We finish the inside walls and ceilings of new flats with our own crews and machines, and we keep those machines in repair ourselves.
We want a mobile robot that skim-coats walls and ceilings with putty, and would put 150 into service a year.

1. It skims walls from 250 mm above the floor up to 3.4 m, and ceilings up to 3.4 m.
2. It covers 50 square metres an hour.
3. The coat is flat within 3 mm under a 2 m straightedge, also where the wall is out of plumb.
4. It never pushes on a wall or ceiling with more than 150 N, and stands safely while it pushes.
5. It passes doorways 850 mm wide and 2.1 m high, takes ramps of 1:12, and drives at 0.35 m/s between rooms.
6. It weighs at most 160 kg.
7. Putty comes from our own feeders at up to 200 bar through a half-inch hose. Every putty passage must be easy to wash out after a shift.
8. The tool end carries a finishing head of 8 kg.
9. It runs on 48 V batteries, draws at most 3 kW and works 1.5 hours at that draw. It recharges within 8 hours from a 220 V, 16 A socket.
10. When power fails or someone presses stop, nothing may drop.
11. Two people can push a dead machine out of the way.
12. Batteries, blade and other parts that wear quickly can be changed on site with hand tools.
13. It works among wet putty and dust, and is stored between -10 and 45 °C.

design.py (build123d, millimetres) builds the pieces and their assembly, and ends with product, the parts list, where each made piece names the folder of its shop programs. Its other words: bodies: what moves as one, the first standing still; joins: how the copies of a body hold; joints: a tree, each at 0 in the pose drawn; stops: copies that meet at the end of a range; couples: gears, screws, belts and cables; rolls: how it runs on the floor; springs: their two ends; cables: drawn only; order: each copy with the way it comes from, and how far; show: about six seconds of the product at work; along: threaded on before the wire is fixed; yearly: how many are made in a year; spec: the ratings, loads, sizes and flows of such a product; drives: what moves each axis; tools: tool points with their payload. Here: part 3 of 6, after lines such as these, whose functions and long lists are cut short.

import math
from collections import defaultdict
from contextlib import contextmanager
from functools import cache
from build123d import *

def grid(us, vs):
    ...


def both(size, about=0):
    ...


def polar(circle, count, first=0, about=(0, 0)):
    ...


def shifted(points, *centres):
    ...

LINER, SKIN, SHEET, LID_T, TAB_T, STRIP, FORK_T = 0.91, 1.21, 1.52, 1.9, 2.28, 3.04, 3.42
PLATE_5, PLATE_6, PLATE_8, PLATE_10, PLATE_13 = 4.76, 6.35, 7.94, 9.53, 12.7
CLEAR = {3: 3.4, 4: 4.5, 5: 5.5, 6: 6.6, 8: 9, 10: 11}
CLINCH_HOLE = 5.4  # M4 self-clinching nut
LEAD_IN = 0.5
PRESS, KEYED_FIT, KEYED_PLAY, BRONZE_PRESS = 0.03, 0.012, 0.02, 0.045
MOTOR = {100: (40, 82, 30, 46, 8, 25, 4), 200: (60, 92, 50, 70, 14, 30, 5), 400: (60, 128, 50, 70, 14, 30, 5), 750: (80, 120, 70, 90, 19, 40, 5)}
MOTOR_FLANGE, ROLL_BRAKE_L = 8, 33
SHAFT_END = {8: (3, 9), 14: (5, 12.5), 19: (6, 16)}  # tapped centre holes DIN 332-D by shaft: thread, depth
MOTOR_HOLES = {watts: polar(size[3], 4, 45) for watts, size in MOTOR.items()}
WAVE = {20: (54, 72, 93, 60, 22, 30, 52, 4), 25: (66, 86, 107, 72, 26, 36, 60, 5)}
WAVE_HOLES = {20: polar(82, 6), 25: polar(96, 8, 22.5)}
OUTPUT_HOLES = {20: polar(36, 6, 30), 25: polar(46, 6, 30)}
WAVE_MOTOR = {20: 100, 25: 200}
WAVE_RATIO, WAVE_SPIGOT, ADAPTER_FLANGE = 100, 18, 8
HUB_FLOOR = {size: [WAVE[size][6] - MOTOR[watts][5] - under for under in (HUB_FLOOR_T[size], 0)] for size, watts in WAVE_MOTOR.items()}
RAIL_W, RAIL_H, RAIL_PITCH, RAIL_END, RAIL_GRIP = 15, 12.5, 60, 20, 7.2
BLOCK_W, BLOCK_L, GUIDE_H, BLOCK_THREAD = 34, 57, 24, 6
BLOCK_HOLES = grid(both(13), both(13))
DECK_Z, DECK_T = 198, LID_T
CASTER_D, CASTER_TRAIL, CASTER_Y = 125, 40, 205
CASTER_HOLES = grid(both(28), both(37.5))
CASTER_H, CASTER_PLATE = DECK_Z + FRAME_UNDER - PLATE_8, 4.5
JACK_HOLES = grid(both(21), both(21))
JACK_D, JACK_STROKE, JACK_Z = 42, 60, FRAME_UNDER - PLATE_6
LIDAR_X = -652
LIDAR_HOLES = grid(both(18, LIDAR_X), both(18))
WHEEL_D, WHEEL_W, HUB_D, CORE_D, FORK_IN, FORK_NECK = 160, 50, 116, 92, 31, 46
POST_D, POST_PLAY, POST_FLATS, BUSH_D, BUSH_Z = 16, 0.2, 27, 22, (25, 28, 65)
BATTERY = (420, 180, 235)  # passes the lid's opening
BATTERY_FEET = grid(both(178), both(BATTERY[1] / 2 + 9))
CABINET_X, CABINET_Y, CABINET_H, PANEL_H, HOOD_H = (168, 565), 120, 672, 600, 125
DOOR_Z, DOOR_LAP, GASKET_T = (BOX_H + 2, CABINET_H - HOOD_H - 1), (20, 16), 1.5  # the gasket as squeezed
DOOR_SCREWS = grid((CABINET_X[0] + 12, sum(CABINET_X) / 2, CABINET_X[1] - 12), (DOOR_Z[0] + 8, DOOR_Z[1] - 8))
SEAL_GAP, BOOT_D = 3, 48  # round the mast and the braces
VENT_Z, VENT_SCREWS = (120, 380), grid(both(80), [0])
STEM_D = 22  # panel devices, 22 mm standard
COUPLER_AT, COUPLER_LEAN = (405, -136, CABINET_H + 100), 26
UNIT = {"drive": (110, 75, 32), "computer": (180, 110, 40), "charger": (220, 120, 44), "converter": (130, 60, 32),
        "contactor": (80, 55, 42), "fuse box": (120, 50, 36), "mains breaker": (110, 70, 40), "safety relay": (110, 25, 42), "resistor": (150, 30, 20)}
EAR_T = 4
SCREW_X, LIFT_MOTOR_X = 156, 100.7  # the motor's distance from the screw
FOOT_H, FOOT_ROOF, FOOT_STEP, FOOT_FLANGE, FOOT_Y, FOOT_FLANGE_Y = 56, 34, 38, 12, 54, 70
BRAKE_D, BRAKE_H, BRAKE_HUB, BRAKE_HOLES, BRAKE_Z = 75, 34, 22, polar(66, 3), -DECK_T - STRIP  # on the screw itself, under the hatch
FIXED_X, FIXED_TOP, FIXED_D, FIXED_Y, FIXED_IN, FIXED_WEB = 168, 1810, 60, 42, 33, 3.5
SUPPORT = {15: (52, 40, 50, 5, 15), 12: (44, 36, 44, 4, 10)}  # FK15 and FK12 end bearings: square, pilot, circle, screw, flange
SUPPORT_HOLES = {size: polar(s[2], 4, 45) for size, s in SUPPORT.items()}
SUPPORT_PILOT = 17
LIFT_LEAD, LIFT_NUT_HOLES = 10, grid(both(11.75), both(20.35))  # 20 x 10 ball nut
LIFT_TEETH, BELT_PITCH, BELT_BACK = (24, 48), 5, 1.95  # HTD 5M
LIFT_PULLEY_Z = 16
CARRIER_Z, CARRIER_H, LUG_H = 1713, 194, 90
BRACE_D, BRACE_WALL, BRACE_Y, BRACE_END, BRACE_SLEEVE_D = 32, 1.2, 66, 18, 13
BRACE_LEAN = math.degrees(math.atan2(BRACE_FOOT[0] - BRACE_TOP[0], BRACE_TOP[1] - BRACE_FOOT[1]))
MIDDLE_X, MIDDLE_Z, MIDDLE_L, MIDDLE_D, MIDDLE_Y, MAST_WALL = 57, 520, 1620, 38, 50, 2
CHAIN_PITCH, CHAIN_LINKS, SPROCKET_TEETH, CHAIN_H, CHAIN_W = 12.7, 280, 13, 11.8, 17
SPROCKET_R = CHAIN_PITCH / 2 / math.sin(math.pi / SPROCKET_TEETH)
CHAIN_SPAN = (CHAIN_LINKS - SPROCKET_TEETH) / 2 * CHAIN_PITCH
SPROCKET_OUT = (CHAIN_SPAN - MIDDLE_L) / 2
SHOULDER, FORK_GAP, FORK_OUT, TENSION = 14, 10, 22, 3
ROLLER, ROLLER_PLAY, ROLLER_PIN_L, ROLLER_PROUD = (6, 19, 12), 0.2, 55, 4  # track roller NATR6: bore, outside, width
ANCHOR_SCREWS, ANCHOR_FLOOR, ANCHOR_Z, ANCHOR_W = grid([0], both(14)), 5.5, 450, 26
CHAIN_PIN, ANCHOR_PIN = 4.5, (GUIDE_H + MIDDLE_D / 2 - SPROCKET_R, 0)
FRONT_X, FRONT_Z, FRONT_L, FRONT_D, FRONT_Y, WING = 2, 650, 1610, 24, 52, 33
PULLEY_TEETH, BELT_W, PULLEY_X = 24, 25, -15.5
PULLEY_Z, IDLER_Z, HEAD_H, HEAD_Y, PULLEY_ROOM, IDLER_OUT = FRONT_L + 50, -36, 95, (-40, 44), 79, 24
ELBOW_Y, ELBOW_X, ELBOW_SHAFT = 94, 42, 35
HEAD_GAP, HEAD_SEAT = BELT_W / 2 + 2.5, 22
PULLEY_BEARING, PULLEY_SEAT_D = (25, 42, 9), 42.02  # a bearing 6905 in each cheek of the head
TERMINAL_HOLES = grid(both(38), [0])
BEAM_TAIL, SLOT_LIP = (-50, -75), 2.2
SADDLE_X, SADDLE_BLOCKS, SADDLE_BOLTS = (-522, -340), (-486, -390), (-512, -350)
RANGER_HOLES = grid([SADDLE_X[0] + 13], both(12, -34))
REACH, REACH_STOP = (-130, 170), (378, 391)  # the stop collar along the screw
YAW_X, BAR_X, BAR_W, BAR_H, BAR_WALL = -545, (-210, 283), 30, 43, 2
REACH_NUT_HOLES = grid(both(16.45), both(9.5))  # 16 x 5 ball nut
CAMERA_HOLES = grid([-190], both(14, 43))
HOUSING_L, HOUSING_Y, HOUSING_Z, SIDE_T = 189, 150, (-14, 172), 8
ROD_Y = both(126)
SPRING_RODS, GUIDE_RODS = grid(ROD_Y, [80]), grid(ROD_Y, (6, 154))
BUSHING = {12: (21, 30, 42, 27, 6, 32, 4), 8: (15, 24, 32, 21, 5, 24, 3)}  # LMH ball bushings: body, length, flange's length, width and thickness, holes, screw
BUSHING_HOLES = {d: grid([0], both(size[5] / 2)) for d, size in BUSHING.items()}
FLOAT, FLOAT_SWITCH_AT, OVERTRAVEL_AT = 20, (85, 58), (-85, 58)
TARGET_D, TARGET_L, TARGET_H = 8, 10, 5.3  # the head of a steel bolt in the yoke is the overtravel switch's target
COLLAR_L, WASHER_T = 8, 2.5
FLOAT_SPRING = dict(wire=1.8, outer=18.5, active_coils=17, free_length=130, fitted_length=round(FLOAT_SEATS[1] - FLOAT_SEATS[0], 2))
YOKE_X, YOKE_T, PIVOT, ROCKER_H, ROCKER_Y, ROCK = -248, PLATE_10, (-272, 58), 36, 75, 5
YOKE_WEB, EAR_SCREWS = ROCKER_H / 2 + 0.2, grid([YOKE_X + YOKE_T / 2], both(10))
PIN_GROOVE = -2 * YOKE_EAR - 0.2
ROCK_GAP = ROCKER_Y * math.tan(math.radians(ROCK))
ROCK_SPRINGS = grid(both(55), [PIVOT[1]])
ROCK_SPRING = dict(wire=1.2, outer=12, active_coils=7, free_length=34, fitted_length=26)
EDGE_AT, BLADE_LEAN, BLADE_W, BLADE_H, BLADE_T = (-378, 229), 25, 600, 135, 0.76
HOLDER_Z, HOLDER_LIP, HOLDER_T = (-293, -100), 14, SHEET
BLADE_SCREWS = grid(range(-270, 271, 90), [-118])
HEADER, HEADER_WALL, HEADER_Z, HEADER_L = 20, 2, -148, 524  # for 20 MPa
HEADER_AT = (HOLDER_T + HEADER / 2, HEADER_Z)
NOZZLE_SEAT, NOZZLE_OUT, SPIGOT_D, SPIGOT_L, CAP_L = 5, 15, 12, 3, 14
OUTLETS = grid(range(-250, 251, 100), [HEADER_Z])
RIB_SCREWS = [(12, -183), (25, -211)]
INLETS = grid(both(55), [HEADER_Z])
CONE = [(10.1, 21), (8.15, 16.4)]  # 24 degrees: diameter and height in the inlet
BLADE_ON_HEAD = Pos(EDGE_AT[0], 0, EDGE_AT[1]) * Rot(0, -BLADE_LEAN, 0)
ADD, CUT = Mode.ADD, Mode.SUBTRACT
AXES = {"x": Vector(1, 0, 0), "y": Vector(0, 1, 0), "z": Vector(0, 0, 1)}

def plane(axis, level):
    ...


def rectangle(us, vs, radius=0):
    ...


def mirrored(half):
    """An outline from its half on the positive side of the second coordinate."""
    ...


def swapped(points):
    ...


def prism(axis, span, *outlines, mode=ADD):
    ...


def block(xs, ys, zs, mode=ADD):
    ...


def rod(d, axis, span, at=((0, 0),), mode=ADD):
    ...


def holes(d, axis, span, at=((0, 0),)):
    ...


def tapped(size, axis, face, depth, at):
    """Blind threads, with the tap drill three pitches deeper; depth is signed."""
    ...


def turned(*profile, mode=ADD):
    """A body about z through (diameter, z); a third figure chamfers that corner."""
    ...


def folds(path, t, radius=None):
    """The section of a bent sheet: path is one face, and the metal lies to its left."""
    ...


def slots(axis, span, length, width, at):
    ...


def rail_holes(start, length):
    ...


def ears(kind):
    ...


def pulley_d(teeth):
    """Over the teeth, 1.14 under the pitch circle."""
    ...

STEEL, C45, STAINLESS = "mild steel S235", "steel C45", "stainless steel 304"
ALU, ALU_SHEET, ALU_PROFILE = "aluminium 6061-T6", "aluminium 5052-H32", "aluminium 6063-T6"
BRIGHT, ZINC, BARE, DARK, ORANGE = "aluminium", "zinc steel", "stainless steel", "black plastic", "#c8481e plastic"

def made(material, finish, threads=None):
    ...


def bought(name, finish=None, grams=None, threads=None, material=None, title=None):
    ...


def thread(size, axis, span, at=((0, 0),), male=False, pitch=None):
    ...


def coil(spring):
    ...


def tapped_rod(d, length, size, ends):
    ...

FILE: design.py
@bought("linear shaft 12 g6 x 245, hardened and ground stainless, one end tapped M6", BARE, 212, thread(6, "z", (0, 14)))
def make_spring_rod():
    return tapped_rod(12, 245, 6, 1)


@bought("linear shaft 8 g6 x 80, hardened and ground stainless, one end tapped M4", BARE, 30, thread(4, "z", (0, 10)))
def make_guide_rod():
    return tapped_rod(8, 80, 4, 1)


@made("stainless steel 304", BARE)
def make_float_spring():
    return coil(FLOAT_SPRING)


@made("stainless steel 304", BARE)
def make_rock_spring():
    return coil(ROCK_SPRING)


@made(ALU, BRIGHT)
def make_yoke():
    sheet, (low, high), bar = (YOKE_X, YOKE_X + YOKE_T), both(YOKE_WEB, PIVOT[1]), both(10, ROD_Y[1])
    half = [(high, bar[0], 14), (HOUSING_Z[1] - 8, bar[0], 6), (HOUSING_Z[1] - 8, bar[1], 6), (HOUSING_Z[0] + 10, bar[1], 6), (HOUSING_Z[0] + 10, bar[0], 6), (low, bar[0], 14)]
    with BuildPart() as yoke:
        prism("x", sheet, swapped(mirrored(half)))
        holes(CLEAR[6], "x", sheet, SPRING_RODS)
        holes(CLEAR[4], "x", sheet, GUIDE_RODS)
        holes(TARGET_D, "x", sheet, [OVERTRAVEL_AT])
        for face, way in ((low, 1), (high, -1)):
            tapped(5, "z", face, way * 12, EAR_SCREWS)
    return yoke.part


@made(STAINLESS, BARE)
def make_yoke_ear():
    sheet = both(FORK_T / 2)
    with BuildPart() as ear:
        prism("z", sheet, mirrored([(PIVOT[0] - 11, 11, 6), (YOKE_X + YOKE_T + 2, 18, 3)]))
        holes(8.1, "z", sheet, [(PIVOT[0], 0)])
        holes(CLEAR[5], "z", sheet, EAR_SCREWS)
    return ear.part


@made(ALU, BRIGHT)
def make_rocker():
    rear, (low, high), lean = YOKE_X - ROCK_GAP, both(ROCKER_H / 2, PIVOT[1]), math.radians(BLADE_LEAN)
    slope = lambda z: EDGE_AT[0] + (EDGE_AT[1] - z) * math.tan(lean) + HOLDER_T / math.cos(lean)
    with BuildPart() as rocker:
        prism("y", both(ROCKER_Y), [(rear, low), (rear, high), (slope(high), high), (slope(low), low)])
        holes(8, "z", (low, high), [(PIVOT[0], 0)])
        holes(25, "z", (low, high), grid([PIVOT[0]], both(28)))  # for lightness
        holes(ROCK_SPRING["outer"] + 1, "x", (rear, YOKE_X - ROCK_SPRING["fitted_length"]), ROCK_SPRINGS)
        for way in (-1, 1):
            tapped(5, "y", way * ROCKER_Y, -way * 10.5, [(p.X, p.Z) for p in [(BLADE_ON_HEAD * Pos(x, 0, z)).position for x, z in RIB_SCREWS]])
    return rocker.part


@made(STAINLESS, BARE)
def make_pivot_pin():
    groove = PIN_GROOVE
    with BuildPart() as pin:
        turned((0, 3), (12, 3, LEAD_IN), (12, 0), (7.96, 0), (7.96, groove), (6, groove), (6, groove - 0.8), (7.96, groove - 0.8), (7.96, groove - 3.5, LEAD_IN), (0, groove - 3.5))
    return pin.part


@made(STAINLESS, BARE)
def make_blade_holder():
    with BuildPart() as holder:
        prism("y", both(BLADE_W / 2), folds([(0, HOLDER_Z[1]), (0, HOLDER_Z[0]), (HOLDER_LIP, HOLDER_Z[0])], HOLDER_T))
        holes(CLEAR[5], "x", (0, HOLDER_T), BLADE_SCREWS)
        holes(SPIGOT_D + 7, "x", (0, HOLDER_T), OUTLETS)  # clears the welds of the nozzles' seats
    return holder.part


@made(STAINLESS, BARE)
def make_holder_rib():
    """Ties the holder and the header to an end of the rocker."""
    sheet, (x, z), low = both(STRIP / 2), HEADER_AT, -220
    with BuildPart() as rib:
        prism("y", sheet, [(HOLDER_T, low), (x + 21, low, 3), (x + 17, z, 2), (x, z), (x, z - HEADER / 2), (HOLDER_T, z - HEADER / 2)])
        holes(HEADER + 0.1, "y", sheet, [HEADER_AT])
        holes(CLEAR[5], "y", sheet, RIB_SCREWS)
    return rib.part


@made(STAINLESS, BARE)
def make_putty_header():
    with BuildPart() as header:
        rod(HEADER, "y", both(HEADER_L / 2), [HEADER_AT])
        holes(HEADER - 2 * HEADER_WALL, "y", both(HEADER_L / 2), [HEADER_AT])
        holes(SPIGOT_D, "x", (0, HEADER_AT[0]), OUTLETS)
        holes(SPIGOT_D, "x", (HEADER_AT[0], HOLDER_T + HEADER), INLETS)
    return header.part


@made(STAINLESS, BARE)
def make_header_cap():
    """Butt welded in a groove over its spigot, and tapped M14 x 1.5: with both plugs out, a brush goes straight through the header."""
    spigot = HEADER - 2 * HEADER_WALL - 0.2
    with BuildPart() as end:
        turned((12.5, -2.5), (spigot, -2.5, 0.3), (spigot, 0), (HEADER, 0, 1.5), (HEADER, CAP_L, LEAD_IN), (14, CAP_L), (14, 0), (12.5, 0))
    return end.part


@made(STAINLESS, BARE, thread(8, "z", (NOZZLE_SEAT, -HOLDER_T - SPIGOT_L)))
def make_nozzle_seat():
    inside = -HOLDER_T - SPIGOT_L
    with BuildPart() as seat:
        turned((8, inside), (SPIGOT_D - 0.1, inside, 0.3), (SPIGOT_D - 0.1, -HOLDER_T), (14, -HOLDER_T, 0.3), (14, NOZZLE_SEAT, LEAD_IN), (8, NOZZLE_SEAT))
    return seat.part


@made(STAINLESS, BARE, thread(8, "z", (NOZZLE_SEAT - 1, NOZZLE_SEAT - 8), male=True))
def make_nozzle():
    """Screws into its seat on a copper ring, by two flats for a 10 mm spanner."""
    shoulder, relief, end = NOZZLE_SEAT + 1, NOZZLE_SEAT - 1, NOZZLE_SEAT - 8
    with BuildPart() as nozzle:
        turned((4, end), (8, end, 0.8), (8, relief), (6.4, relief), (6.4, shoulder), (12, shoulder, 0.3), (12, NOZZLE_OUT, LEAD_IN), (4, NOZZLE_OUT))
        for way in (-1, 1):
            block(both(6), (way * 5, way * 6), (shoulder + 3, NOZZLE_OUT), CUT)
    return nozzle.part


@made(STAINLESS, BARE, thread(14, "z", (9, 21), male=True, pitch=1.5))
def make_header_inlet():  # ISO 8434-1 size 8L: M14 x 1.5 with a 24 degree cone, on which the whip hose's nipple seals
    with BuildPart() as inlet:
        turned((6, -SPIGOT_L), (SPIGOT_D - 0.1, -SPIGOT_L, 0.3), (SPIGOT_D - 0.1, 0), (16, 0, LEAD_IN), (16, 6, LEAD_IN), (11.7, 6), (11.7, 9), (14, 9), (14, 21, 1), *CONE, (CONE[1][0], 14), (6, 14))
    return inlet.part


@made("stainless spring steel 301", "#55585c steel")
def make_blade():
    sheet = (HOLDER_T, HOLDER_T + BLADE_T)
    with BuildPart() as blade:
        prism("x", sheet, rectangle(both(BLADE_W / 2), (-BLADE_H, 0), 2))
        holes(CLEAR[5], "x", sheet, BLADE_SCREWS)
    return blade.part


@made(ALU, BRIGHT)
def make_clamp_bar():
    sheet = (HOLDER_T + BLADE_T, HOLDER_T + BLADE_T + PLATE_6)
    with BuildPart() as bar:
        prism("x", sheet, rectangle(both(BLADE_W / 2), (-BLADE_H, HOLDER_Z[1]), 2))
        holes(5, "x", sheet, BLADE_SCREWS)
    return bar.part


# ---------------------------------------------------------------- standard parts

def hexagon(flats):
    return polar(flats / math.cos(math.pi / 6), 6)


def socket_screw(d, length, head, flats, socket):
    with BuildPart() as screw:
        turned((0, -length), (d, -length, min(0.12 * d, 0.6)), (d, 0), *head)
        prism("z", (head[-1][1] - socket, head[-1][1]), hexagon(flats), mode=CUT)
    return screw.part


@cache
def cap(d, length):
    across, flats = {3: (5.5, 2.5), 4: (7, 3), 5: (8.5, 4), 6: (10, 5), 8: (13, 6), 10: (16, 8)}[d]
    head = [(across, 0), (across, d, d / 10), (0, d)]
    return bought(f"ISO4762 M{d}x{length}", title=f"Cap screw M{d}x{length}")(lambda: socket_screw(d, length, head, flats, 0.55 * d))


@cache
def button(d, length):
    across, flats = {4: (7.6, 2.5), 5: (9.5, 3), 6: (10.5, 4)}[d]
    head = [(across, 0), (across, 0.08 * d), (0.9 * across, 0.22 * d), (0.45 * across, 0.55 * d), (0, 0.55 * d)]
    return bought(f"ISO7380 M{d}x{length}", title=f"Button screw M{d}x{length}")(lambda: socket_screw(d, length, head, flats, 0.35 * d))


@cache
def set_screw(d, length):
    return bought(f"ISO4026 M{d}x{length}", title=f"Set screw M{d}x{length}")(lambda: socket_screw(d, length, [(0, 0)], d / 2, 0.4 * d))


@cache
def lock_nut(d):
    flats, metal, height = {4: (7, 3.2, 5), 5: (8, 4.7, 6.2), 8: (13, 6.8, 9.2), 10: (16, 8.4, 11.4)}[d]

    def make():
        with BuildPart() as nut:
            prism("z", (0, metal), hexagon(flats))
            turned((0, metal), (flats - 1, metal), (0.8 * flats, height), (0, height))
            holes(d, "z", (0, height))
        return nut.part
    return bought(f"ISO10511 M{d}", title=f"Lock nut M{d}")(make)


def lathed(*profile):
    with BuildPart() as body:
        turned(*profile)
    return body.part


@bought("ISO4032 M6")
def make_jam_nut():
    with BuildPart() as nut:
        prism("z", (0, 5.2), hexagon(10))
        holes(6, "z", (0, 5.2))
    return nut.part


@bought(f"ISO4017 M{TARGET_D}x{TARGET_L}")
def make_target_bolt():
    with BuildPart() as target:
        turned((0, -TARGET_L), (TARGET_D, -TARGET_L, 0.6), (TARGET_D, 0), (0, 0))
        prism("z", (0, TARGET_H), hexagon(13))
    return target.part


def sleeve(outer, inner, span):
    return lathed((inner, span[0]), (outer, span[0]), (outer, span[1]), (inner, span[1]))


@cache
def spacer(d, length):
    return bought(f"spacer sleeve for M{d}, {length} long", BRIGHT, material=ALU, title=f"Spacer M{d}x{length}")(lambda: sleeve(2 * d + 1, CLEAR[d], (0, length)))


@cache
def ball_bushing(d):  # its balls are not drawn
    body, length, long, wide, flange, _, screw = BUSHING[d]

    def make():
        with BuildPart() as bushing:
            turned((d + 0.04, 0), (long, 0), (long, flange), (body, flange), (body, length, LEAD_IN), (d + 0.04, length))
            for way in (-1, 1):
                block(both(long), (way * wide / 2, way * long), (0, flange), CUT)
            holes(CLEAR[screw], "z", (0, flange), swapped(BUSHING_HOLES[d]))
        return bushing.part
    return bought(f"flanged linear ball bushing LMH{d}UU, stainless, with seals", BARE, {12: 68, 8: 33}[d], title=f"Ball bushing {d}")(make)


@bought("ISO7089 M12")
def make_seat_washer():
    return sleeve(24, 13, (0, WASHER_T))


@cache
def copper_ring(d):
    outer, thick = {8: (11.5, 1), 14: (18, 1.5)}[d]
    return bought(f"copper washer DIN 7603 A {d} x {outer} x {thick}", "copper", material="copper", title=f"Copper ring {d}")(lambda: sleeve(outer, d + 0.2, (0, thick)))


@bought("screw plug DIN 908 M14 x 1.5, stainless", BARE, 18, thread(14, "z", (0, -12), male=True, pitch=1.5), STAINLESS)
def make_header_plug():
    return socket_screw(14, 12, [(19, 0), (19, 3, LEAD_IN), (0, 3)], 6, 7)


@bought("CLINCH M4")
def make_clinch_nut():
    return lathed((4, -0.9), (CLINCH_HOLE, -0.9), (CLINCH_HOLE, 0), (7.9, 0), (7.9, 2), (4, 2))


@bought("STUD M4x10")
def make_earth_stud():
    return lathed((0, 0), (4, 0), (4, 10, LEAD_IN), (0, 10))


@bought("crimp ring terminal M4 with toothed ring", "tin", material="copper")
def make_ring_terminal():
    with BuildPart() as terminal:
        rod(8.5, "z", (0, 0.8))
        block((0, 8), both(2), (0, 0.8))
        rod(5, "x", (7, 15), [(0, 2.5)])
        holes(4.3, "z", (0, 0.8))
    return terminal.part


@bought("MAGNET 10x3")
def make_float_magnet():
    return lathed((0, 0), (10, 0, 0.2), (10, 3, 0.2), (0, 3))


HOSE_END = "swaged stainless hose end DKOL 8L, 25 MPa: nipple with 24 degree cone and O-ring, union nut M14 x 1.5"


@bought(HOSE_END, BARE, 15, thread(14, "z", (11, 22), pitch=1.5))
def make_union_nut():
    """Drawn in its place on the header inlet, as is the nipple."""
    with BuildPart() as nut:
        prism("z", (11, 27), hexagon(17))
        turned((0, 11), (14, 11), (14, 22), (12.2, 22), (12.2, 24.5), (9.2, 24.5), (9.2, 27), (0, 27), mode=CUT)
    return nut.part


@bought(HOSE_END, BARE, 6)
def make_hose_nipple():  # its O-ring and the ferrule are not drawn
    return lathed((5, CONE[1][1]), CONE[1], CONE[0], (CONE[0][0], 22), (12, 22), (12, 24.5), (9, 24.5), (9, 28), (5, 28))


@bought("T-slot nut M6 for 8 mm slots", ZINC, 8, thread(6, "z", (-7, -0.7)))
def make_slot_nut():
    """z = 0 is the profile's face, and x runs along the slot."""
    half = [(-0.7, 3.8), (-SLOT_LIP, 3.8), (-SLOT_LIP, 7.8), (-4.5, 7.8), (-7, 5.3)]
    with BuildPart() as nut:
        prism("x", both(8), swapped(mirrored(half)))
        holes(6, "z", (-7, 0))
    return nut.part


@bought("ribbed end plug for 32 x 1.2 tube", DARK, material="LDPE")
def make_tube_plug():  # its ribs are drawn as they lie in the tube
    inside = BRACE_D - 2 * BRACE_WALL
    return lathed((0, 3), (BRACE_D, 3, 1), (BRACE_D, 0), (inside + PRESS, 0), (inside + PRESS, -10, 1), (inside - 4, -10), (inside - 4, 0), (0, 0))


@bought("ribbed end plug for 30 x 43 tube", "#d8d8d4 plastic", material="LDPE")
def make_bar_plug():  # its ribs are drawn as they lie in the tube
    inside = (BAR_H / 2 - 5 + PRESS / 2, BAR_W / 2 - BAR_WALL + PRESS / 2)
    with BuildPart() as plug:
        prism("z", (0, 3), rectangle(both(BAR_H / 2), both(BAR_W / 2), 2))
        prism("z", (-10, 0), rectangle(*map(both, inside), 2))
        prism("z", (-10, 0), rectangle(*[both(half - 2) for half in inside], 1), mode=CUT)
    return plug.part


@bought("ISO2338 8x14")
def make_dowel():
    return lathed((0, 0), (8, 0, 0.8), (8, 14, 0.8), (0, 14))


@bought("ISO2338 6x20")
def make_small_dowel():
    return lathed((0, 0), (6, 0, 0.6), (6, 20, 0.6), (0, 20))


@bought(f"ISO2338 {ROLLER[0]}x{ROLLER_PIN_L}")
def make_roller_pin():
    return lathed((0, 0), (ROLLER[0], 0, 0.6), (ROLLER[0], ROLLER_PIN_L, 0.6), (0, ROLLER_PIN_L))


@cache
def stop_pin(d):
    name = f"hardened and ground dowel pin ISO 8734 A {d} m6 x 20"
    return bought(name, "steel", material="bearing steel 100Cr6", title=f"Stop pin {d}")(lambda: lathed((0, 0), (d, 0, d / 10), (d, 20, d / 10), (0, 20)))


@bought("slotted spring pin ISO 8752 4.5 x 26, 15 kN in double shear", "blackened steel", material="spring steel")
def make_chain_pin():  # 4.9 across when free; drawn closed up as it lies in its holes
    with BuildPart() as pin:
        turned((CHAIN_PIN - 2, 0), (CHAIN_PIN + PRESS, 0, LEAD_IN), (CHAIN_PIN + PRESS, ANCHOR_W, LEAD_IN), (CHAIN_PIN - 2, ANCHOR_W))
        block((0, CHAIN_PIN), both(0.15), (0, ANCHOR_W), CUT)
    return pin.part


@bought("DIN6799 6")
def make_retaining_clip():
    with BuildPart() as clip:
        turned((6, 0), (12, 0), (12, 0.7), (6, 0.7))
        block((0, 6), both(2.6), (0, 0.7), CUT)
    return clip.part


@bought("FOOT 10x3")
def make_rubber_stop():
    return lathed((0, -3), (8.4, -3), (10, 0), (0, 0))


TOP_BALLS = [(17.2, 2.5), (16, 2.5), (16, 5.5), (17.2, 5.5)]  # the ball row is drawn as a band on the outer ring


@bought("BEARING 6001")
def make_bearing_outer():
    return lathed((28, 0), (17.2, 0), *TOP_BALLS, (17.2, 8), (28, 8))


@bought("BEARING 6001")
def make_bearing_inner():
    race = [(d - 0.1, z + math.copysign(0.02, z - 4)) for d, z in TOP_BALLS]
    return lathed((12, 0), (17.1, 0), *race, (17.1, 8), (12, 8))


PULLEY_BALLS = [(30, 2.5), (36, 2.5), (36, 6.5), (30, 6.5)]  # the ball row is drawn as a band on the inner ring


@bought("sealed ball bearing 6905, 25 x 42 x 9", "steel", 24)
def make_pulley_bearing_outer():
    _, outer, width = PULLEY_BEARING
    race = [(d + 0.1, z + math.copysign(0.02, z - width / 2)) for d, z in PULLEY_BALLS]
    return lathed((outer, 0), (30.1, 0), *race, (30.1, width), (outer, width))


@bought("sealed ball bearing 6905, 25 x 42 x 9", "steel", 18)
def make_pulley_bearing_inner():
    inner, _, width = PULLEY_BEARING
    return lathed((inner, 0), (30, 0), *PULLEY_BALLS, (30, width), (inner, width))


TRACK_ROLLER = "sealed needle bearing track roller NATR6, 6 x 19 x 12, cylindrical tread"
ROLLER_RACE = [(15, 1.5), (9, 1.5), (9, ROLLER[2] - 1.5), (15, ROLLER[2] - 1.5)]  # between the inner ring's side washers; the needles are not drawn


@bought(TRACK_ROLLER, "steel", 13)
def make_mast_roller():
    _, outer, width = ROLLER
    race = [(d + 0.1, z - math.copysign(0.02, z - width / 2)) for d, z in ROLLER_RACE]
    return lathed((outer, 0.5, 0.3), (15.1, 0.5), *race, (15.1, width - 0.5), (outer, width - 0.5, 0.3))


@bought(TRACK_ROLLER, "steel", 7)
def make_mast_roller_inner():
    inner, _, width = ROLLER
    return lathed((inner, 0), (15, 0), *ROLLER_RACE, (15, width), (inner, width))


@bought("flanged bronze bush 16 x 22 x 40 with graphite plugs", "bronze", material="phosphor bronze")
def make_post_bush():
    low, flange, top = BUSH_Z
    return lathed((POST_D, low), (28, low), (28, flange), (BUSH_D + BRONZE_PRESS, flange), (BUSH_D + BRONZE_PRESS, top, LEAD_IN), (POST_D, top))


def slit_collar(inner, outer, span):
    """Its clamping screw is not drawn."""
    with BuildPart() as collar:
        turned((inner, span[0]), (outer, span[0], LEAD_IN), (outer, span[1], LEAD_IN), (inner, span[1]))
        block((0, outer / 2), both(0.6), span, CUT)
    return collar.part


@bought("slit clamp collar 12 x 24 x 8", BARE, 20, material=STAINLESS)
def make_clamp_collar():
    return slit_collar(12, 24, (0, COLLAR_L))


@bought("slit clamp collar 16 x 34 x 13", BRIGHT, 25, material=ALU)
def make_stop_collar():
    return slit_collar(16, 34, REACH_STOP)


# ---------------------------------------------------------------- motors and gears; shafts and bores have DIN 6885 keys

KEY = {8: (3, 1.2), 12: (4, 1.5), 14: (5, 2), 19: (6, 2.5)}  # width, and height over the shaft


def key(d, span):
    block((0, d / 2 + KEY[d][1]), both(KEY[d][0] / 2), span)


def keyed_bore(d, span, fit=-KEYED_FIT):
    holes(d + fit, "z", span)
    block((0, d / 2 + KEY[d][1] + 0.2), both(KEY[d][0] / 2), span, CUT)


def servo_case(watts, longer=0, outlet=10):
    """The flange lies on z = 0 and the shaft points to -z; the power and encoder sockets, or the lead's outlet, are on +x."""
    square, length, pilot, _, shaft, _, screw = MOTOR[watts]
    length += longer
    half, notch = square / 2, MOTOR_HOLES[watts][0][0] - screw - 0.3
    with BuildPart() as case:
        prism("z", (0, MOTOR_FLANGE), rectangle(both(half), both(half), 3))
        prism("z", (MOTOR_FLANGE, length - 20), mirrored([(half, notch, 1), (notch, notch, 3), (notch, half, 1), (-notch, half, 1), (-notch, notch, 3), (-half, notch, 1)]))
        turned((0, length - 20), (min(square, 2.8 * notch), length - 20), (min(square, 2.8 * notch), length, 3), (0, length))
        block((0, half + outlet), both(9), (length - 52, length - 22))
        rod(pilot, "z", (-3, 0))
        holes(shaft + 0.2, "z", (-3, 20))
        holes(CLEAR[screw], "z", (0, MOTOR_FLANGE), MOTOR_HOLES[watts])
    return case.part


def servo_shaft(watts):
    d, length = MOTOR[watts][4:6]
    with BuildPart() as shaft:
        turned((0, -length), (d, -length, LEAD_IN), (d, 19.9), (0, 19.9))
        key(d, (1 - length, -8))
        tapped(SHAFT_END[d][0], "z", -length, SHAFT_END[d][1], [(0, 0)])
    return shaft.part


def end_thread(watts):
    d, length = MOTOR[watts][4:6]
    size, depth = SHAFT_END[d]
    return thread(size, "z", (-length, depth - length))


@cache
def servo(watts, finish=DARK, title=None):
    """Case and shaft."""
    grams, brake = {100: 460, 200: 840, 400: 1540, 750: 2200}[watts], " and 24 V holding brake" * (watts == 400)
    name, title = f"servo motor 48 V {watts} W 3000 rpm with absolute encoder{brake}", title or f"Motor {watts} W"
    return bought(name, finish, grams, title=title)(lambda: servo_case(watts)), bought(name, "steel", threads=end_thread(watts), title=title + " shaft")(lambda: servo_shaft(watts))


ROLL_MOTOR = "servo motor 48 V 100 W 3000 rpm with absolute encoder, 24 V holding brake and flying lead"


@bought(ROLL_MOTOR, DARK, 630)
def make_roll_motor():
    return servo_case(100, ROLL_BRAKE_L, 7)


@bought(ROLL_MOTOR, "steel", threads=end_thread(100))
def make_roll_motor_shaft():
    return servo_shaft(100)


@cache
def wave_gear(size):
    """Circular spline with the bearing's outer ring, flexspline with the output flange, and wave generator; the output face is z = 0."""
    out, body, flange, pilot, low, high, _, screw = WAVE[size]
    torque, grams = {20: (40, 980), 25: (87, 1500)}[size]
    name, cup, shaft = f"strain wave reducer size {size}, {WAVE_RATIO}:1, rated {torque} Nm, with crossed roller bearing and lip seal", out - 12, MOTOR[WAVE_MOTOR[size]][4]

    def housing():
        with BuildPart() as part:
            turned((out + 0.1, 1), (body, 1, LEAD_IN), (body, low), (flange, low, LEAD_IN), (flange, high, LEAD_IN), (pilot, high), (pilot, high + 6, LEAD_IN), (cup + 0.2, high + 6), (cup + 0.2, 14.1), (out + 0.1, 14.1))
            holes(CLEAR[screw], "z", (low, high), WAVE_HOLES[size])
        return part.part

    def output():
        with BuildPart() as part:
            turned((0, -3), (WAVE_SPIGOT, -3, LEAD_IN), (WAVE_SPIGOT, 0), (out, 0), (out, 14), (cup, 14), (cup, high + 6), (cup - 2, high + 6), (cup - 2, 14), (0, 14))
            holes(6, "z", (0, 12), OUTPUT_HOLES[size])
        return part.part

    def generator():
        with BuildPart() as part:
            turned((0, low + 2), (cup - 2.2, low + 2, LEAD_IN), (cup - 2.2, high + 5), (shaft + 10, high + 5), (shaft + 10, high + 12), (0, high + 12))
            rod(shaft + 10, "z", HUB_FLOOR[size])
            keyed_bore(shaft, (HUB_FLOOR[size][1], high + 12), KEYED_PLAY)
            holes(CLEAR[SHAFT_END[shaft][0]], "z", HUB_FLOOR[size])
        return part.part
    return (bought(name, "steel", round(0.6 * grams), title=f"Circular spline {size}")(housing),
            bought(name, "steel", round(0.3 * grams), thread(6, "z", (0, 12), OUTPUT_HOLES[size]), title=f"Flexspline {size}")(output),
            bought(name, "steel", round(0.1 * grams), title=f"Wave generator {size}")(generator))


HUB_GEAR = "planetary wheel hub gearbox 40:1 with bearings, lip seals and vulcanised 160 x 50 polyurethane tyre"


HUB_THREADS = thread(5, "z", (FORK_IN, FORK_IN - 12), MOTOR_HOLES[400])


def hub_flange(inner):
    with BuildPart() as flange:
        turned((inner, 8), (CORE_D, 8), (CORE_D, FORK_IN, 1), (inner, FORK_IN))
        holes(5, "z", (FORK_IN - 12, FORK_IN), MOTOR_HOLES[400])
    return flange.part


@bought(HUB_GEAR, "blackened steel", 550, HUB_THREADS)
def make_hub_carrier():
    return hub_flange(32.2)


@bought(HUB_GEAR, "blackened steel", 350, HUB_THREADS)
def make_hub_journal():
    return hub_flange(0)


@bought(HUB_GEAR, "steel", 600)
def make_hub_ring():
    half = WHEEL_W / 2
    return lathed((CORE_D + 0.1, -half), (HUB_D, -half, 1), (HUB_D, half, 1), (CORE_D + 0.1, half), (CORE_D + 0.1, 7.9), (68, 7.9), (68, -7.9), (CORE_D + 0.1, -7.9))


@bought(HUB_GEAR, "steel", 200)
def make_hub_sun():
    """It is held in the gearbox; the motor's shaft slides in, and its key drives."""
    with BuildPart() as sun:
        turned((0, -7.9), (67.8, -7.9), (67.8, 7.9), (32, 7.9), (32, FORK_IN - 4), (0, FORK_IN - 4))
        keyed_bore(14, (0, FORK_IN - 4), KEYED_PLAY)
    return sun.part


@bought(HUB_GEAR, "#b9bab6 rubber", 560, material="TPU")
def make_drive_tyre():
    half = WHEEL_W / 2
    return lathed((HUB_D, -half, 1), (WHEEL_D, -half, 4), (WHEEL_D, half, 4), (HUB_D, half, 1))


ELBOW_GEAR = "right-angle planetary gearbox 20:1, 60 flange"
ELBOW_RISE = ELBOW_Y - HEAD_Y[1]


@bought(ELBOW_GEAR, DARK, 1100, thread(5, "x", (ELBOW_X, ELBOW_X - 9), shifted(MOTOR_HOLES[400], (0, ELBOW_RISE))) + thread(5, "z", (0, MOTOR_FLANGE), MOTOR_HOLES[400]))
def make_elbow_gear():
    axle = (0, ELBOW_RISE)
    with BuildPart() as gear:
        prism("z", (0, MOTOR_FLANGE), rectangle(both(30), both(30), 3))
        turned((0, -3), (MOTOR[400][2], -3), (MOTOR[400][2], 0), (58, 0), (58, ELBOW_RISE + 30, 4), (0, ELBOW_RISE + 30))
        rod(54, "x", (0, ELBOW_X - 9), [axle])
        prism("x", (ELBOW_X - 9, ELBOW_X), rectangle(both(30), both(30, ELBOW_RISE), 3))
        holes(14.2, "z", (-3, ELBOW_RISE + 8))
        holes(24.2, "x", (7.2, ELBOW_X), [axle])
        holes(MOTOR[400][2] + 0.04, "x", (ELBOW_X - 4, ELBOW_X), [axle])
        holes(5, "x", (ELBOW_X - 9, ELBOW_X), shifted(MOTOR_HOLES[400], axle))
        holes(5, "z", (0, MOTOR_FLANGE), MOTOR_HOLES[400])
    return gear.part


@bought(ELBOW_GEAR, "steel", 130)
def make_elbow_output():
    end = -ELBOW_SHAFT
    with BuildPart() as shaft:
        turned((0, end), (14, end, LEAD_IN), (14, ELBOW_RISE + 7.9), (0, ELBOW_RISE + 7.9))
        key(14, (end + 2, end + 27))
    return shaft.part


@bought(ELBOW_GEAR, "steel", 100)
def make_elbow_input():
    """It is held in the gearbox; the motor's shaft slides in, and its key drives."""
    with BuildPart() as hub:
        rod(24, "z", (7.3 - ELBOW_X, -5))
        keyed_bore(14, (-31, -5), KEYED_PLAY)
    return hub.part


@cache
def end_bearing(size):
    """Housing, and the paired angular contact bearings' inner rings with their lock nut; the flange lies on z = 0."""
    square, pilot, _, screw, flange = SUPPORT[size]
    name = f"ball screw end bearing FK{size}"

    def housing():
        with BuildPart() as part:
            prism("z", (0, flange), rectangle(both(square / 2), both(square / 2), 10))
            rod(pilot, "z", (-SUPPORT_PILOT, 0))
            holes(size + 9.1, "z", (-SUPPORT_PILOT, flange))
            holes(CLEAR[screw], "z", (0, flange), SUPPORT_HOLES[size])
        return part.part
    return (bought(name, "blackened steel", 18 * size, title=f"End bearing FK{size}")(housing),
            bought(name, "steel", 4 * size, title=f"End bearing FK{size} inner")(lambda: sleeve(size + 9, size - PRESS, (-SUPPORT_PILOT - 4, flange + 2))))


LIFT_SCREW, REACH_SCREW = "ball screw 20 x 10 with flanged nut, ends machined", "ball screw 16 x 5 with flanged nut, end machined"
LIFT_TOP = CARRIER_Z - LUG_H / 2 - DECK_Z


@bought(LIFT_SCREW, "steel", 3120)
def make_lift_screw():
    seat = FOOT_H + SUPPORT[15][4] + 2
    with BuildPart() as screw:
        turned((0, BRAKE_Z - 14), (12, BRAKE_Z - 14, LEAD_IN), (12, 27), (15, 27, LEAD_IN), (15, seat), (20, seat), (20, LIFT_TOP - 4), (16, LIFT_TOP - 4), (16, LIFT_TOP), (12, LIFT_TOP), (12, LIFT_TOP + 9, LEAD_IN), (0, LIFT_TOP + 9))
        key(12, (BRAKE_Z - 13, 24))
    return screw.part


def ball_nut(d, body, flange, flats, length, at, screw):
    with BuildPart() as nut:
        turned((d + 0.1, -10), (flange, -10), (flange, 0), (body, 0), (body, length, 1), (d + 0.1, length))
        for way in (-1, 1):
            block((way * flats / 2, way * flange), both(flange), (-10, 0), CUT)
        holes(CLEAR[screw], "z", (-10, 0), at)
    return nut.part


@bought(LIFT_SCREW, "steel", 330)
def make_lift_nut():
    return ball_nut(20, 36, 58, 44, 44, LIFT_NUT_HOLES, 6)


SCREW_BRAKE = "enclosed spring-applied holding brake 24 V 12 W, 4 Nm, bore 12"


@bought(SCREW_BRAKE, "blackened steel", 580)
def make_screw_brake():
    with BuildPart() as brake:
        turned((0, -BRAKE_H), (BRAKE_D, -BRAKE_H, 0.5), (BRAKE_D, 0), (BRAKE_HUB + 0.1, 0), (BRAKE_HUB + 0.1, -16), (0, -16))
        holes(CLEAR[4], "z", (-BRAKE_H, 0), BRAKE_HOLES)
    return brake.part


@bought(SCREW_BRAKE, "steel", 25)
def make_brake_hub():  # its splines, which slide in the brake's disc, are not drawn
    with BuildPart() as hub:
        rod(BRAKE_HUB, "z", (-14, -2))
        keyed_bore(12, (-14, -2))
    return hub.part

@bought(REACH_SCREW, "steel", 560)
def make_reach_screw():
    seat = SUPPORT[12][4] + 2
    with BuildPart() as screw:
        turned((0, -41), (12, -41, LEAD_IN), (12, seat), (16, seat), (16, 392, 1), (0, 392))
    return screw.part


@bought(REACH_SCREW, "steel", 170)
def make_reach_nut():
    return ball_nut(16, 28, 48, 40, 32, swapped(REACH_NUT_HOLES), 5)


@bought("slit clamp coupling 30 x 38 with jaws, bores 12 and 14", BRIGHT, 60, material=ALU)
def make_coupling():
    with BuildPart() as coupling:
        turned((12, -50), (30, -50, 1), (30, -33), (27, -33), (27, -29), (30, -29), (30, -12, 1), (12, -12))
        block((-15, 0), both(0.6), (-50, -33), CUT)
        keyed_bore(14, (-30.5, -12))
    return coupling.part


def set_thread(teeth, shaft):
    return thread(4, "x", (-shaft / 2, 2 - pulley_d(teeth) / 2))


def toothed_pulley(teeth, width, shaft):
    """Flanged; a set screw stands opposite the key."""
    d, face = pulley_d(teeth), width / 2 - 0.8
    with BuildPart() as pulley:
        rod(d, "z", both(face))
        holes(3, "z", both(face), polar(d - 1.2, teeth))
        for way in (-1, 1):
            rod(d + 6, "z", (way * face, way * width / 2))
        if shaft:
            keyed_bore(shaft, both(width / 2), KEYED_PLAY)
            holes(4, "x", (-d / 2, 0))
        else:
            holes(22.1, "z", both(width / 2))
    return pulley.part


@bought("toothed pulley HTD 5M, 24 teeth, 15 belt, bore 19", "steel", 110, set_thread(LIFT_TEETH[0], 19))
def make_motor_pulley():
    return toothed_pulley(LIFT_TEETH[0], 20, 19)


@bought("toothed pulley HTD 5M, 48 teeth, 15 belt, bore 12", BRIGHT, 245, set_thread(LIFT_TEETH[1], 12))
def make_screw_pulley():
    return toothed_pulley(LIFT_TEETH[1], 22, 12)


@bought("toothed pulley HTD 5M, 24 teeth, 25 belt, with a 25 mm hub on each side, bore 14", BRIGHT, 105)
def make_top_pulley():
    """It runs in the head's two bearings, and the gearbox's shaft only turns it."""
    (journal, seat, width), d, face, end = PULLEY_BEARING, pulley_d(PULLEY_TEETH), BELT_W / 2 + 0.2, HEAD_Y[1] - 5
    with BuildPart() as pulley:
        rod(d, "z", both(face))
        holes(3, "z", both(face), polar(d - 1.2, PULLEY_TEETH))
        for way in (-1, 1):
            rod(seat - 0.5, "z", (way * face, way * (face + 0.8)))
        rod(journal + 3, "z", both(HEAD_GAP))
        rod(journal + KEYED_FIT, "z", both(HEAD_GAP + width))
        rod(journal - 1, "z", (0, end))
        keyed_bore(14, (-HEAD_GAP - width, end))
    return pulley.part


@bought("toothed idler HTD 5M, 24 teeth, with two ball bearings", BRIGHT, 60)
def make_idler():
    return toothed_pulley(PULLEY_TEETH, BELT_W + 2, 0)


@bought("toothed idler HTD 5M, 24 teeth, with two ball bearings", "steel", 30)
def make_idler_inner():
    return sleeve(22, 10, both(BELT_W / 2 + 2.5))


def band(axis, span, wheels, thick):
    """A closed band that lies on wheels (u, v, radius); a belt's teeth are left out."""
    for more, mode in ((thick, ADD), (0, CUT)):
        (a, ra), (b, rb) = [(Vector(u, v), r + more) for u, v, r in wheels]
        along, slope = (b - a).normalized(), (ra - rb) / (b - a).length
        left, right = [along * slope + Vector(-along.Y, along.X) * way * math.sqrt(1 - slope ** 2) for way in (1, -1)]
        with BuildSketch(plane(axis, span[0])) as sketch:
            with BuildLine():
                Line(a + left * ra, b + left * rb)
                ThreePointArc(b + left * rb, b + along * rb, b + right * rb)
                Line(b + right * rb, a + right * ra)
                ThreePointArc(a + right * ra, a - along * ra, a + left * ra)
            make_face()
        extrude(sketch.sketch, span[1] - span[0], dir=AXES[axis], mode=mode)


@bought("toothed belt HTD 5M, 385 x 15", "black rubber", 27, material="rubber")
def make_lift_belt():
    with BuildPart() as belt:
        band("z", both(7.5, LIFT_PULLEY_Z), [(0, 0, pulley_d(LIFT_TEETH[1]) / 2), (LIFT_MOTOR_X, 0, pulley_d(LIFT_TEETH[0]) / 2)], BELT_BACK)
    return belt.part


@bought("steel cord toothed belt HTD 5M, 25 wide, cut to length", "black rubber", 400, material="rubber")
def make_carriage_belt():
    with BuildPart() as belt:
        band("y", both(BELT_W / 2), [(PULLEY_X, z, pulley_d(PULLEY_TEETH) / 2) for z in (IDLER_Z, PULLEY_Z)], BELT_BACK)
    return belt.part


@bought("roller chain 08B-1, 280 links", "blackened steel", 2400)
def make_lift_chain():
    """Side plates as bands; the rollers on the sprockets are left out."""
    ends, low = [(0, z, SPROCKET_R - CHAIN_H / 2) for z in (0, CHAIN_SPAN)], MIDDLE_Z - SPROCKET_OUT
    anchors = [(-SPROCKET_R, FRONT_Z + ANCHOR_Z - low), (SPROCKET_R, CARRIER_Z - low)]
    with BuildPart() as chain:
        for plates in ((-CHAIN_W / 2, -3.9), (3.9, CHAIN_W / 2)):
            band("y", plates, ends, CHAIN_H)
        rod(8.5, "y", both(3.9), [(x, z % CHAIN_PITCH + CHAIN_PITCH * k) for x, z in anchors for k in range(2, int(CHAIN_SPAN / CHAIN_PITCH) - 2)])
        holes(CHAIN_PIN + 0.05, "y", both(CHAIN_W / 2), anchors)
    return chain.part


@bought("idler sprocket 08B, 13 teeth, with ball bearing", "steel", 130)
def make_sprocket():
    with BuildPart() as sprocket:
        rod(2 * SPROCKET_R + 4.5, "z", both(3.6))
        holes(8.7, "z", both(3.6), polar(2 * SPROCKET_R, SPROCKET_TEETH))
        rod(2 * SPROCKET_R - CHAIN_H, "z", both(CHAIN_W / 2))
        holes(18.1, "z", both(CHAIN_W / 2))
    return sprocket.part


@bought("idler sprocket 08B, 13 teeth, with ball bearing", "steel", 20)
def make_sprocket_inner():
    return sleeve(18, 10, both(FORK_GAP))


GUIDE = "profile rail guide size 15, low block with wipers"


@cache
def rail(length):
    """Lies on z = 0 and runs along x."""
    def make():
        at = grid(rail_holes(0, length), [0])
        with BuildPart() as part:
            prism("x", (0, length), swapped(mirrored([(0, RAIL_W / 2), (5, RAIL_W / 2), (6.5, RAIL_W / 2 - 1.5), (8.5, RAIL_W / 2 - 1.5), (10, RAIL_W / 2), (RAIL_H, RAIL_W / 2)])))
            holes(CLEAR[4], "z", (0, RAIL_H), at)
            holes(7.5, "z", (RAIL_GRIP, RAIL_H), at)
        return part.part
    return bought(GUIDE, "steel", round(1.25 * length), title=f"Rail {length}")(make)


@bought(GUIDE, "steel", 150, thread(4, "z", (GUIDE_H, GUIDE_H - BLOCK_THREAD), BLOCK_HOLES))
def make_guide_block():
    w = RAIL_W / 2 + 0.04
    with BuildPart() as body:
        block(both(BLOCK_L / 2), both(BLOCK_W / 2 - 0.5), (4.5, GUIDE_H - 1))
        block(both(20), both(BLOCK_W / 2), (4.5, GUIDE_H))
        prism("x", both(BLOCK_L / 2), swapped(mirrored([(0, w), (5, w), (6.5, w - 1.5), (8.5, w - 1.5), (10, w), (RAIL_H + 0.04, w)])), mode=CUT)
        holes(4, "z", (GUIDE_H - BLOCK_THREAD, GUIDE_H), BLOCK_HOLES)
    return body.part


# ---------------------------------------------------------------- casters and jacks

CASTER = "swivel caster 125 x 32, polyurethane wheel on ball bearings, 150 kg"


@bought(CASTER, ZINC, 200)
def make_caster_plate():
    with BuildPart() as plate:
        prism("z", (CASTER_H - CASTER_PLATE, CASTER_H), rectangle(both(38), both(46), 7))
        rod(40, "z", (CASTER_H - 14, CASTER_H - CASTER_PLATE))
        holes(CLEAR[8], "z", (CASTER_H - CASTER_PLATE, CASTER_H), CASTER_HOLES)
    return plate.part


@bought(CASTER, "#4a4c50 steel", 330)
def make_caster_fork():
    axle, crown = (-CASTER_TRAIL, CASTER_D / 2), CASTER_H - 17
    with BuildPart() as fork:
        turned((0, crown), (68, crown), (68, CASTER_H - 8, 3), (40.1, CASTER_H - 8), (40.1, CASTER_H - 14.05), (0, CASTER_H - 14.05))
        for leg in ((18, 21), (-21, -18)):
            prism("x", leg, [(26, crown), (-26, crown), (axle[0] - 16, axle[1] - 14, 12), (axle[0] + 12, axle[1] - 14, 10), (22, crown - 34, 20)])
        rod(12, "x", both(21), [axle])
    return fork.part


@bought(CASTER, "#a9aaa6 rubber", 380)
def make_caster_wheel():
    side = [(12.1, 17.9), (34, 17.9), (36, 3), (92, 3), (96, 15), (106, 15), (106, 16), (CASTER_D, 16, 4)]
    with BuildPart() as wheel:
        turned(*mirrored(side))
        with PolarLocations(32.5, 8):
            Box(33, 4, 26)  # spokes
    return wheel.part


JACK = "linear actuator 24 V 30 W for levelling, 1 kN, 60 stroke, self-locking lead screw, with end switches and a slip clutch that lets its foot be wound up by hand"


@bought(JACK, DARK, 620)
def make_jack():
    with BuildPart() as jack:
        prism("z", (-10, 0), rectangle(both(28), both(28), 5))
        rod(JACK_D, "z", (-104, 34))
        holes(22.1, "z", (-104, -14))
        holes(CLEAR[5], "z", (-10, 0), JACK_HOLES)
    return jack.part


@bought(JACK, ZINC, 180)
def make_jack_foot():
    """A spanner on its hexagon winds it up when the machine is dead."""
    with BuildPart() as foot:
        turned((0, -119), (44, -119, 1), (44, -112), (22, -112), (22, -14), (0, -14))
        prism("z", (-112, -105), hexagon(24))
    return foot.part


# ---------------------------------------------------------------- electrical units and fittings

@bought("cased lithium-ion battery pack 48 V 60 Ah 62.5 A, protected by its management board and thermistor", "#2b4f8c plastic", 18000, thread(5, "z", (0, 10), BATTERY_FEET))
def make_battery():
    length, width, height = BATTERY
    with BuildPart() as battery:
        prism("z", (10, height), rectangle(both(length / 2), both(width / 2), 8))
        for x in both(BATTERY_FEET[-1][0]):
            prism("z", (0, 10), rectangle(both(12, x), both(width / 2 + 16), 4))
        block(both(25), both(25), (height, height + 22))  # power and CAN socket
        prism("z", both(10, height / 2), folds([(-55, width / 2), (-55, width / 2 + 28), (55, width / 2 + 28), (55, width / 2)], 6, 8))  # handle
        holes(5, "z", (0, 10), BATTERY_FEET)
    return battery.part


UNIT_NAME = {"drive": ("servo drive 48 V, 20 A, 40 A peak, CANopen, with 24 V logic supply, safe torque off and brake output", DARK, 260),
             "computer": ("fanless computer 24 V 25 W with inertial unit, CAN and powered Ethernet", "#50555c paint", 750),
             "charger": ("charger and mains supply 220 V to 54 V, 1000 W, with fan and thermal cut-out", BRIGHT, 1200),
             "converter": ("DC converter 48 V to 24 V, 15 A", BRIGHT, 300), "contactor": ("contactor 48 V 100 A with precharge, 24 V coil", DARK, 300),
             "fuse box": ("fuse box with an 80 A main fuse and 30, 25 and 15 A branch fuses", DARK, 140),
             "mains breaker": ("residual current circuit breaker 220 V 10 A, 30 mA, in a cover with earth terminals", "#d8d8d4 plastic", 220),
             "safety relay": ("safety relay 24 V with two two-channel inputs, two safe outputs and three 6 A contacts", "#e0c020 plastic", 160),
             "resistor": ("braking resistor 5 ohm 100 W", BRIGHT, 150)}


@cache
def unit(kind):
    length, height, depth = UNIT[kind]

    def make():
        with BuildPart() as body:
            prism("z", (0, EAR_T), rectangle(both(length / 2), both(height / 2), 3))
            block(both(length / 2 - 11), both(height / 2), (EAR_T, depth))
            block(both(length / 2 - 16), (height / 2 - 10, height / 2), (depth - 8, depth), CUT)  # terminals
            if height > 58:
                slots("z", (depth - 3, depth), length - 36, 4, grid([0], range(8 - height // 2, height // 2 - 16, 9)))
            holes(CLEAR[4], "z", (0, EAR_T), ears(kind))
        return body.part
    return bought(*UNIT_NAME[kind], title="Servo drive" if kind == "drive" else kind.capitalize())(make)


def stem(length=16):
    return thread(STEM_D, "z", (0, -length), male=True, pitch=1.5)


def panel_device(*top, length=16):
    return lathed((0, -length), (STEM_D, -length, 1), (STEM_D, 0), *top)


@bought("panel nut M22 x 1.5", DARK, 4, thread(STEM_D, "z", (0, 6), pitch=1.5))
def make_panel_nut():
    with BuildPart() as nut:
        prism("z", (0, 6), hexagon(27))
        holes(STEM_D, "z", (0, 6))
    return nut.part


@bought("signal lamp 24 V 2 W, green", "#2ee07a plastic", 70, stem())
def make_lamp():
    return panel_device((60, 0), (60, 16), (56, 16), (56, 46, 6), (0, 46))


@bought("voice sounder 24 V 3 W", DARK, 80, stem())
def make_sounder():
    return panel_device((50, 0), (50, 52, 4), (0, 52))


@bought("WLAN and cellular radio 24 V 4 W", DARK, 150, stem())
def make_radio():
    with BuildPart() as radio:
        turned((0, -16), (STEM_D, -16, 1), (STEM_D, 0), (0, 0))
        prism("z", (0, 78), rectangle(both(23), both(20), 5))
    return radio.part


@bought("emergency stop switch, 40 mushroom, two NC contacts", "#d0201a plastic", 60, stem())
def make_stop_button():
    return panel_device((30, 0), (30, 12), (20, 12), (20, 20), (40, 20), (40, 32, 5), (0, 32))


@bought("push button switch 22 mm, 24 V 2 A, spring return, two NO contacts", "#1f5fbf plastic", 40, stem())
def make_release_button():
    return panel_device((30, 0), (30, 10, 1), (0, 10))


@bought("battery isolator switch 48 V 100 A", "#d0201a plastic", 120, stem())
def make_isolator():
    with BuildPart() as switch:
        turned((0, -16), (STEM_D, -16, 1), (STEM_D, 0), (50, 0), (50, 8, 2), (0, 8))
        prism("z", (8, 24), rectangle(both(22), both(6), 4))
    return switch.part


@bought("cable gland M22", DARK, 15, stem(10))
def make_gland():
    return lathed((13, -10), (STEM_D, -10, 1), (STEM_D, 0), (28, 0), (28, 5), (25, 5), (25, 24, 4), (13, 24))


@bought("conduit fitting M22 for 22 mm conduit", DARK, 30, stem(10))
def make_conduit_fitting():
    return lathed((16, -10), (STEM_D, -10, 1), (STEM_D, 0), (46, 0), (46, 12, 2), (40, 12), (40, 40, 4), (22.5, 40), (22.5, 8), (16, 8))


@cache
def grommet(hole, sheet):
    profile = [(hole - 5, 1.5), (hole + 4, 1.5, 1), (hole + 4, 0), (hole, 0), (hole, -sheet), (hole + 1.6, -sheet), (hole - 1, -sheet - 1.5), (hole - 5, -sheet - 1.5)]
    return bought(f"grommet for a {hole} hole in {sheet} sheet", "black rubber", material="rubber EPDM", title=f"Grommet {hole}x{sheet:.1g}")(lambda: lathed(*profile))


@bought("blanking grommet for a 22 hole", "black rubber", material="rubber EPDM")
def make_blanking_grommet():
    return lathed((0, 1.5), (STEM_D + 4, 1.5, 1), (STEM_D + 4, 0), (STEM_D, 0), (STEM_D, -SKIN), (STEM_D + 1.6, -SKIN), (STEM_D - 1, -SKIN - 1.5), (0, -SKIN - 1.5))


@bought("self-adhesive pipe collar, bore 30, for 32 mm tube", "black rubber", material="rubber EPDM")
def make_brace_boot():
    with BuildPart() as boot:
        with Locations(Rot(0, -BRACE_LEAN, 0)):
            Cone(BRACE_D / 2 + 6, BRACE_D / 2 + 2, 24)
        split(bisect_by=Plane.XY, keep=Keep.TOP)
        rod(BOOT_D, "z", (0, 2))
        with Locations(Rot(0, -BRACE_LEAN, 0)):
            Cylinder(BRACE_D / 2 - 1, 40, mode=CUT)
    return boot.part


@bought("self-adhesive closed-cell foam tape 12 x 2, cut to length", "black rubber", material="foam EPDM")
def make_door_gasket():
    with BuildPart() as gasket:
        prism("y", both(1), rectangle((CABINET_X[0] + 6, CABINET_X[1] - 6), (DOOR_Z[0] + 2, DOOR_Z[1] - 2)))
        prism("y", both(1), rectangle((CABINET_X[0] + 18, CABINET_X[1] - 18), (DOOR_Z[0] + 14, DOOR_Z[1] - 14)), mode=CUT)
        holes(CLEAR[4], "y", both(1), DOOR_SCREWS)
    return gasket.part


@bought("self-adhesive closed-cell foam tape 12 x 4, cut to length", "black rubber", material="foam EPDM")
def make_mast_seal():
    """Runs up both sides of the fixed mast under the cabinet's lips, and round its back under the hood's edge."""
    thick, (front, rear), (low, top) = 4, both(6, CABINET_X[0]), both(6, CABINET_H - 3)
    back = FIXED_X + FIXED_D / 2
    with BuildPart() as seal:
        prism("z", (low, top), folds([(front, FIXED_Y), (back, FIXED_Y), (back, -FIXED_Y), (front, -FIXED_Y)], thick, 2))
        for way in (-1, 1):
            block((front, rear), (way * FIXED_Y, way * (FIXED_Y + thick)), (FOOT_H, low))
    return seal.part


@bought("louvred vent hood 176 x 84 with filter mat, IP54", DARK, material="ABS")
def make_vent_filter():  # its mat is not drawn
    with BuildPart() as vent:
        prism("x", (0, 3), rectangle(both(88), both(42), 4))
        prism("x", (3, 16), rectangle(both(72), both(40), 3))
        block((0, 14.5), both(70), both(38), CUT)
        block((5, 14.5), both(66), (-40, -38), CUT)  # it opens downward
        holes(CLEAR[4], "x", (0, 3), VENT_SCREWS)
    return vent.part


@bought("self-adhesive dust filter mat 76 x 40 x 5", "white plastic", 2)
def make_tray_filter():
    with BuildPart() as mat:
        prism("z", (0, 5), rectangle(both(38), both(20)))
    return mat.part


@bought("screw-in conduit elbow M20 x 1.5", "nickel", 40, thread(20, "z", (0, -8), male=True, pitch=1.5))
def make_conduit_elbow():
    with BuildPart() as elbow:
        turned((0, -8), (20, -8, 1), (20, 0), (28, 0), (28, 38, 4), (0, 38))
        rod(26, "x", (0, 30), [(0, 22)])
        holes(15, "z", (-8, 30))
        holes(15, "x", (0, 30), [(0, 22)])
    return elbow.part


@bought("terminal strip, 12 poles, 32 A", "#8a8d92 plastic", 40)
def make_terminal_strip():
    with BuildPart() as strip:
        prism("z", (0, 3), rectangle(both(44), both(10), 2))
        block(both(32), both(10), (3, 19))
        holes(CLEAR[4], "z", (0, 3), TERMINAL_HOLES)
    return strip.part


@bought("angled circular connector M22, 12 poles", DARK, 90, stem(10))
def make_wrist_plug():
    with BuildPart() as plug:
        turned((0, -10), (STEM_D, -10, 1), (STEM_D, 0), (40, 0), (40, 38, 4), (0, 38))
        rod(30, "x", (-80, 0), [(0, 21)])
        rod(22, "x", (-125, -80), [(0, 21)])
    return plug.part


@bought("eye bolt M8, for the hose", ZINC, 50, thread(8, "z", (0, -13), male=True))
def make_hose_eye():
    with BuildPart() as eye:
        turned((0, -13), (8, -13, 0.6), (8, 0), (20, 0), (20, 6), (0, 6))
        with Locations(Pos(0, 0, 25) * Rot(0, 90, 0)):
            Torus(17, 4)
    return eye.part


COUPLER = "industrial mains coupler 220 V 16 A, IP44"


@bought(COUPLER, "#9a9ca0 plastic", 160, thread(4, "y", (25, 15), grid([0], (-32, -6))))
def make_mains_coupler():
    with BuildPart() as coupler:
        turned((0, -58), (44, -58, 3), (48, 10), (54, 10), (54, 30, 3), (36, 42), (32, 78), (18, 86), (12, 108), (0, 108))
        block(both(7), (0, 25), (-42, 4))
        rod(16, "x", (0, 36), [(0, -2)])
        holes(4, "y", (15, 25), grid([0], (-32, -6)))
    return coupler.part


@bought(COUPLER, "#f0b810 plastic", 20)
def make_coupler_gland():
    return lathed((12, -100), (42, -100, 4), (42, -58, 1), (12, -58))


@bought(COUPLER, "#f0b810 plastic", 20)
def make_coupler_lid():
    with BuildPart() as lid:
        with Locations(Pos(52, 0, 28) * Rot(0, 90 + COUPLER_LEAN / 3, 0)):
            Cylinder(33, 16)
        rod(16, "x", (36, 56), [(0, -2)])
    return lid.part


LIDAR = "2D scanning lidar 24 V 3 W"


@bought(LIDAR, BRIGHT, 110, thread(4, "z", (0, 8), shifted(LIDAR_HOLES, (-LIDAR_X, 0))))
def make_lidar_base():
    with BuildPart() as base:
        prism("z", (0, 28), rectangle(both(30), both(30), 6))
        holes(4, "z", (0, 8), shifted(LIDAR_HOLES, (-LIDAR_X, 0)))
    return base.part


@bought(LIDAR, DARK, 90)
def make_lidar_head():
    return lathed((0, 28), (72, 28, 2), (72, 42), (64, 46), (62, 84, 4), (0, 84))


def sensor_box(xs, ys, zs, at, face):
    with BuildPart() as body:
        prism("x", xs, rectangle(ys, zs, 2))
        holes(4, "z", (face, face - 8), at)
        holes(12, "x", (xs[0], xs[0] + 1.5), grid(both((ys[1] - ys[0]) / 4.5, sum(ys) / 2), [sum(zs) / 2]))
    return body.part


@bought("laser distance sensor 24 V 1 W", DARK, 90, thread(4, "z", (0, -8), RANGER_HOLES))
def make_laser_ranger():
    return sensor_box((SADDLE_X[0] - 62, SADDLE_X[0] + 22), (-54, -14), (-26, 0), RANGER_HOLES, 0)


@bought("depth camera with Ethernet, powered over it, 3 W", DARK, 70, thread(4, "z", (0, -8), CAMERA_HOLES))
def make_camera():
    return sensor_box((-205, -178), (20, 66), (-25, 0), CAMERA_HOLES, 0)


@bought("flat photoelectric proximity switch 24 V, 50 mm range", "#c8ccd0 plastic", 25)
def make_limit_switch():
    with BuildPart() as switch:
        prism("z", (0, 10), rectangle(both(17), both(11), 2))
        holes(CLEAR[4], "z", (0, 10), grid(both(11), [0]))
    return switch.part


def barrel_sensor(out):
    with BuildPart() as sensor:
        turned((0, -18), (12, -18, 1), (12, out, 1), (0, out))
        prism("z", (0, 4), hexagon(17))
    return sensor.part


SENSOR_THREAD = thread(12, "z", (0, -18), male=True, pitch=1)
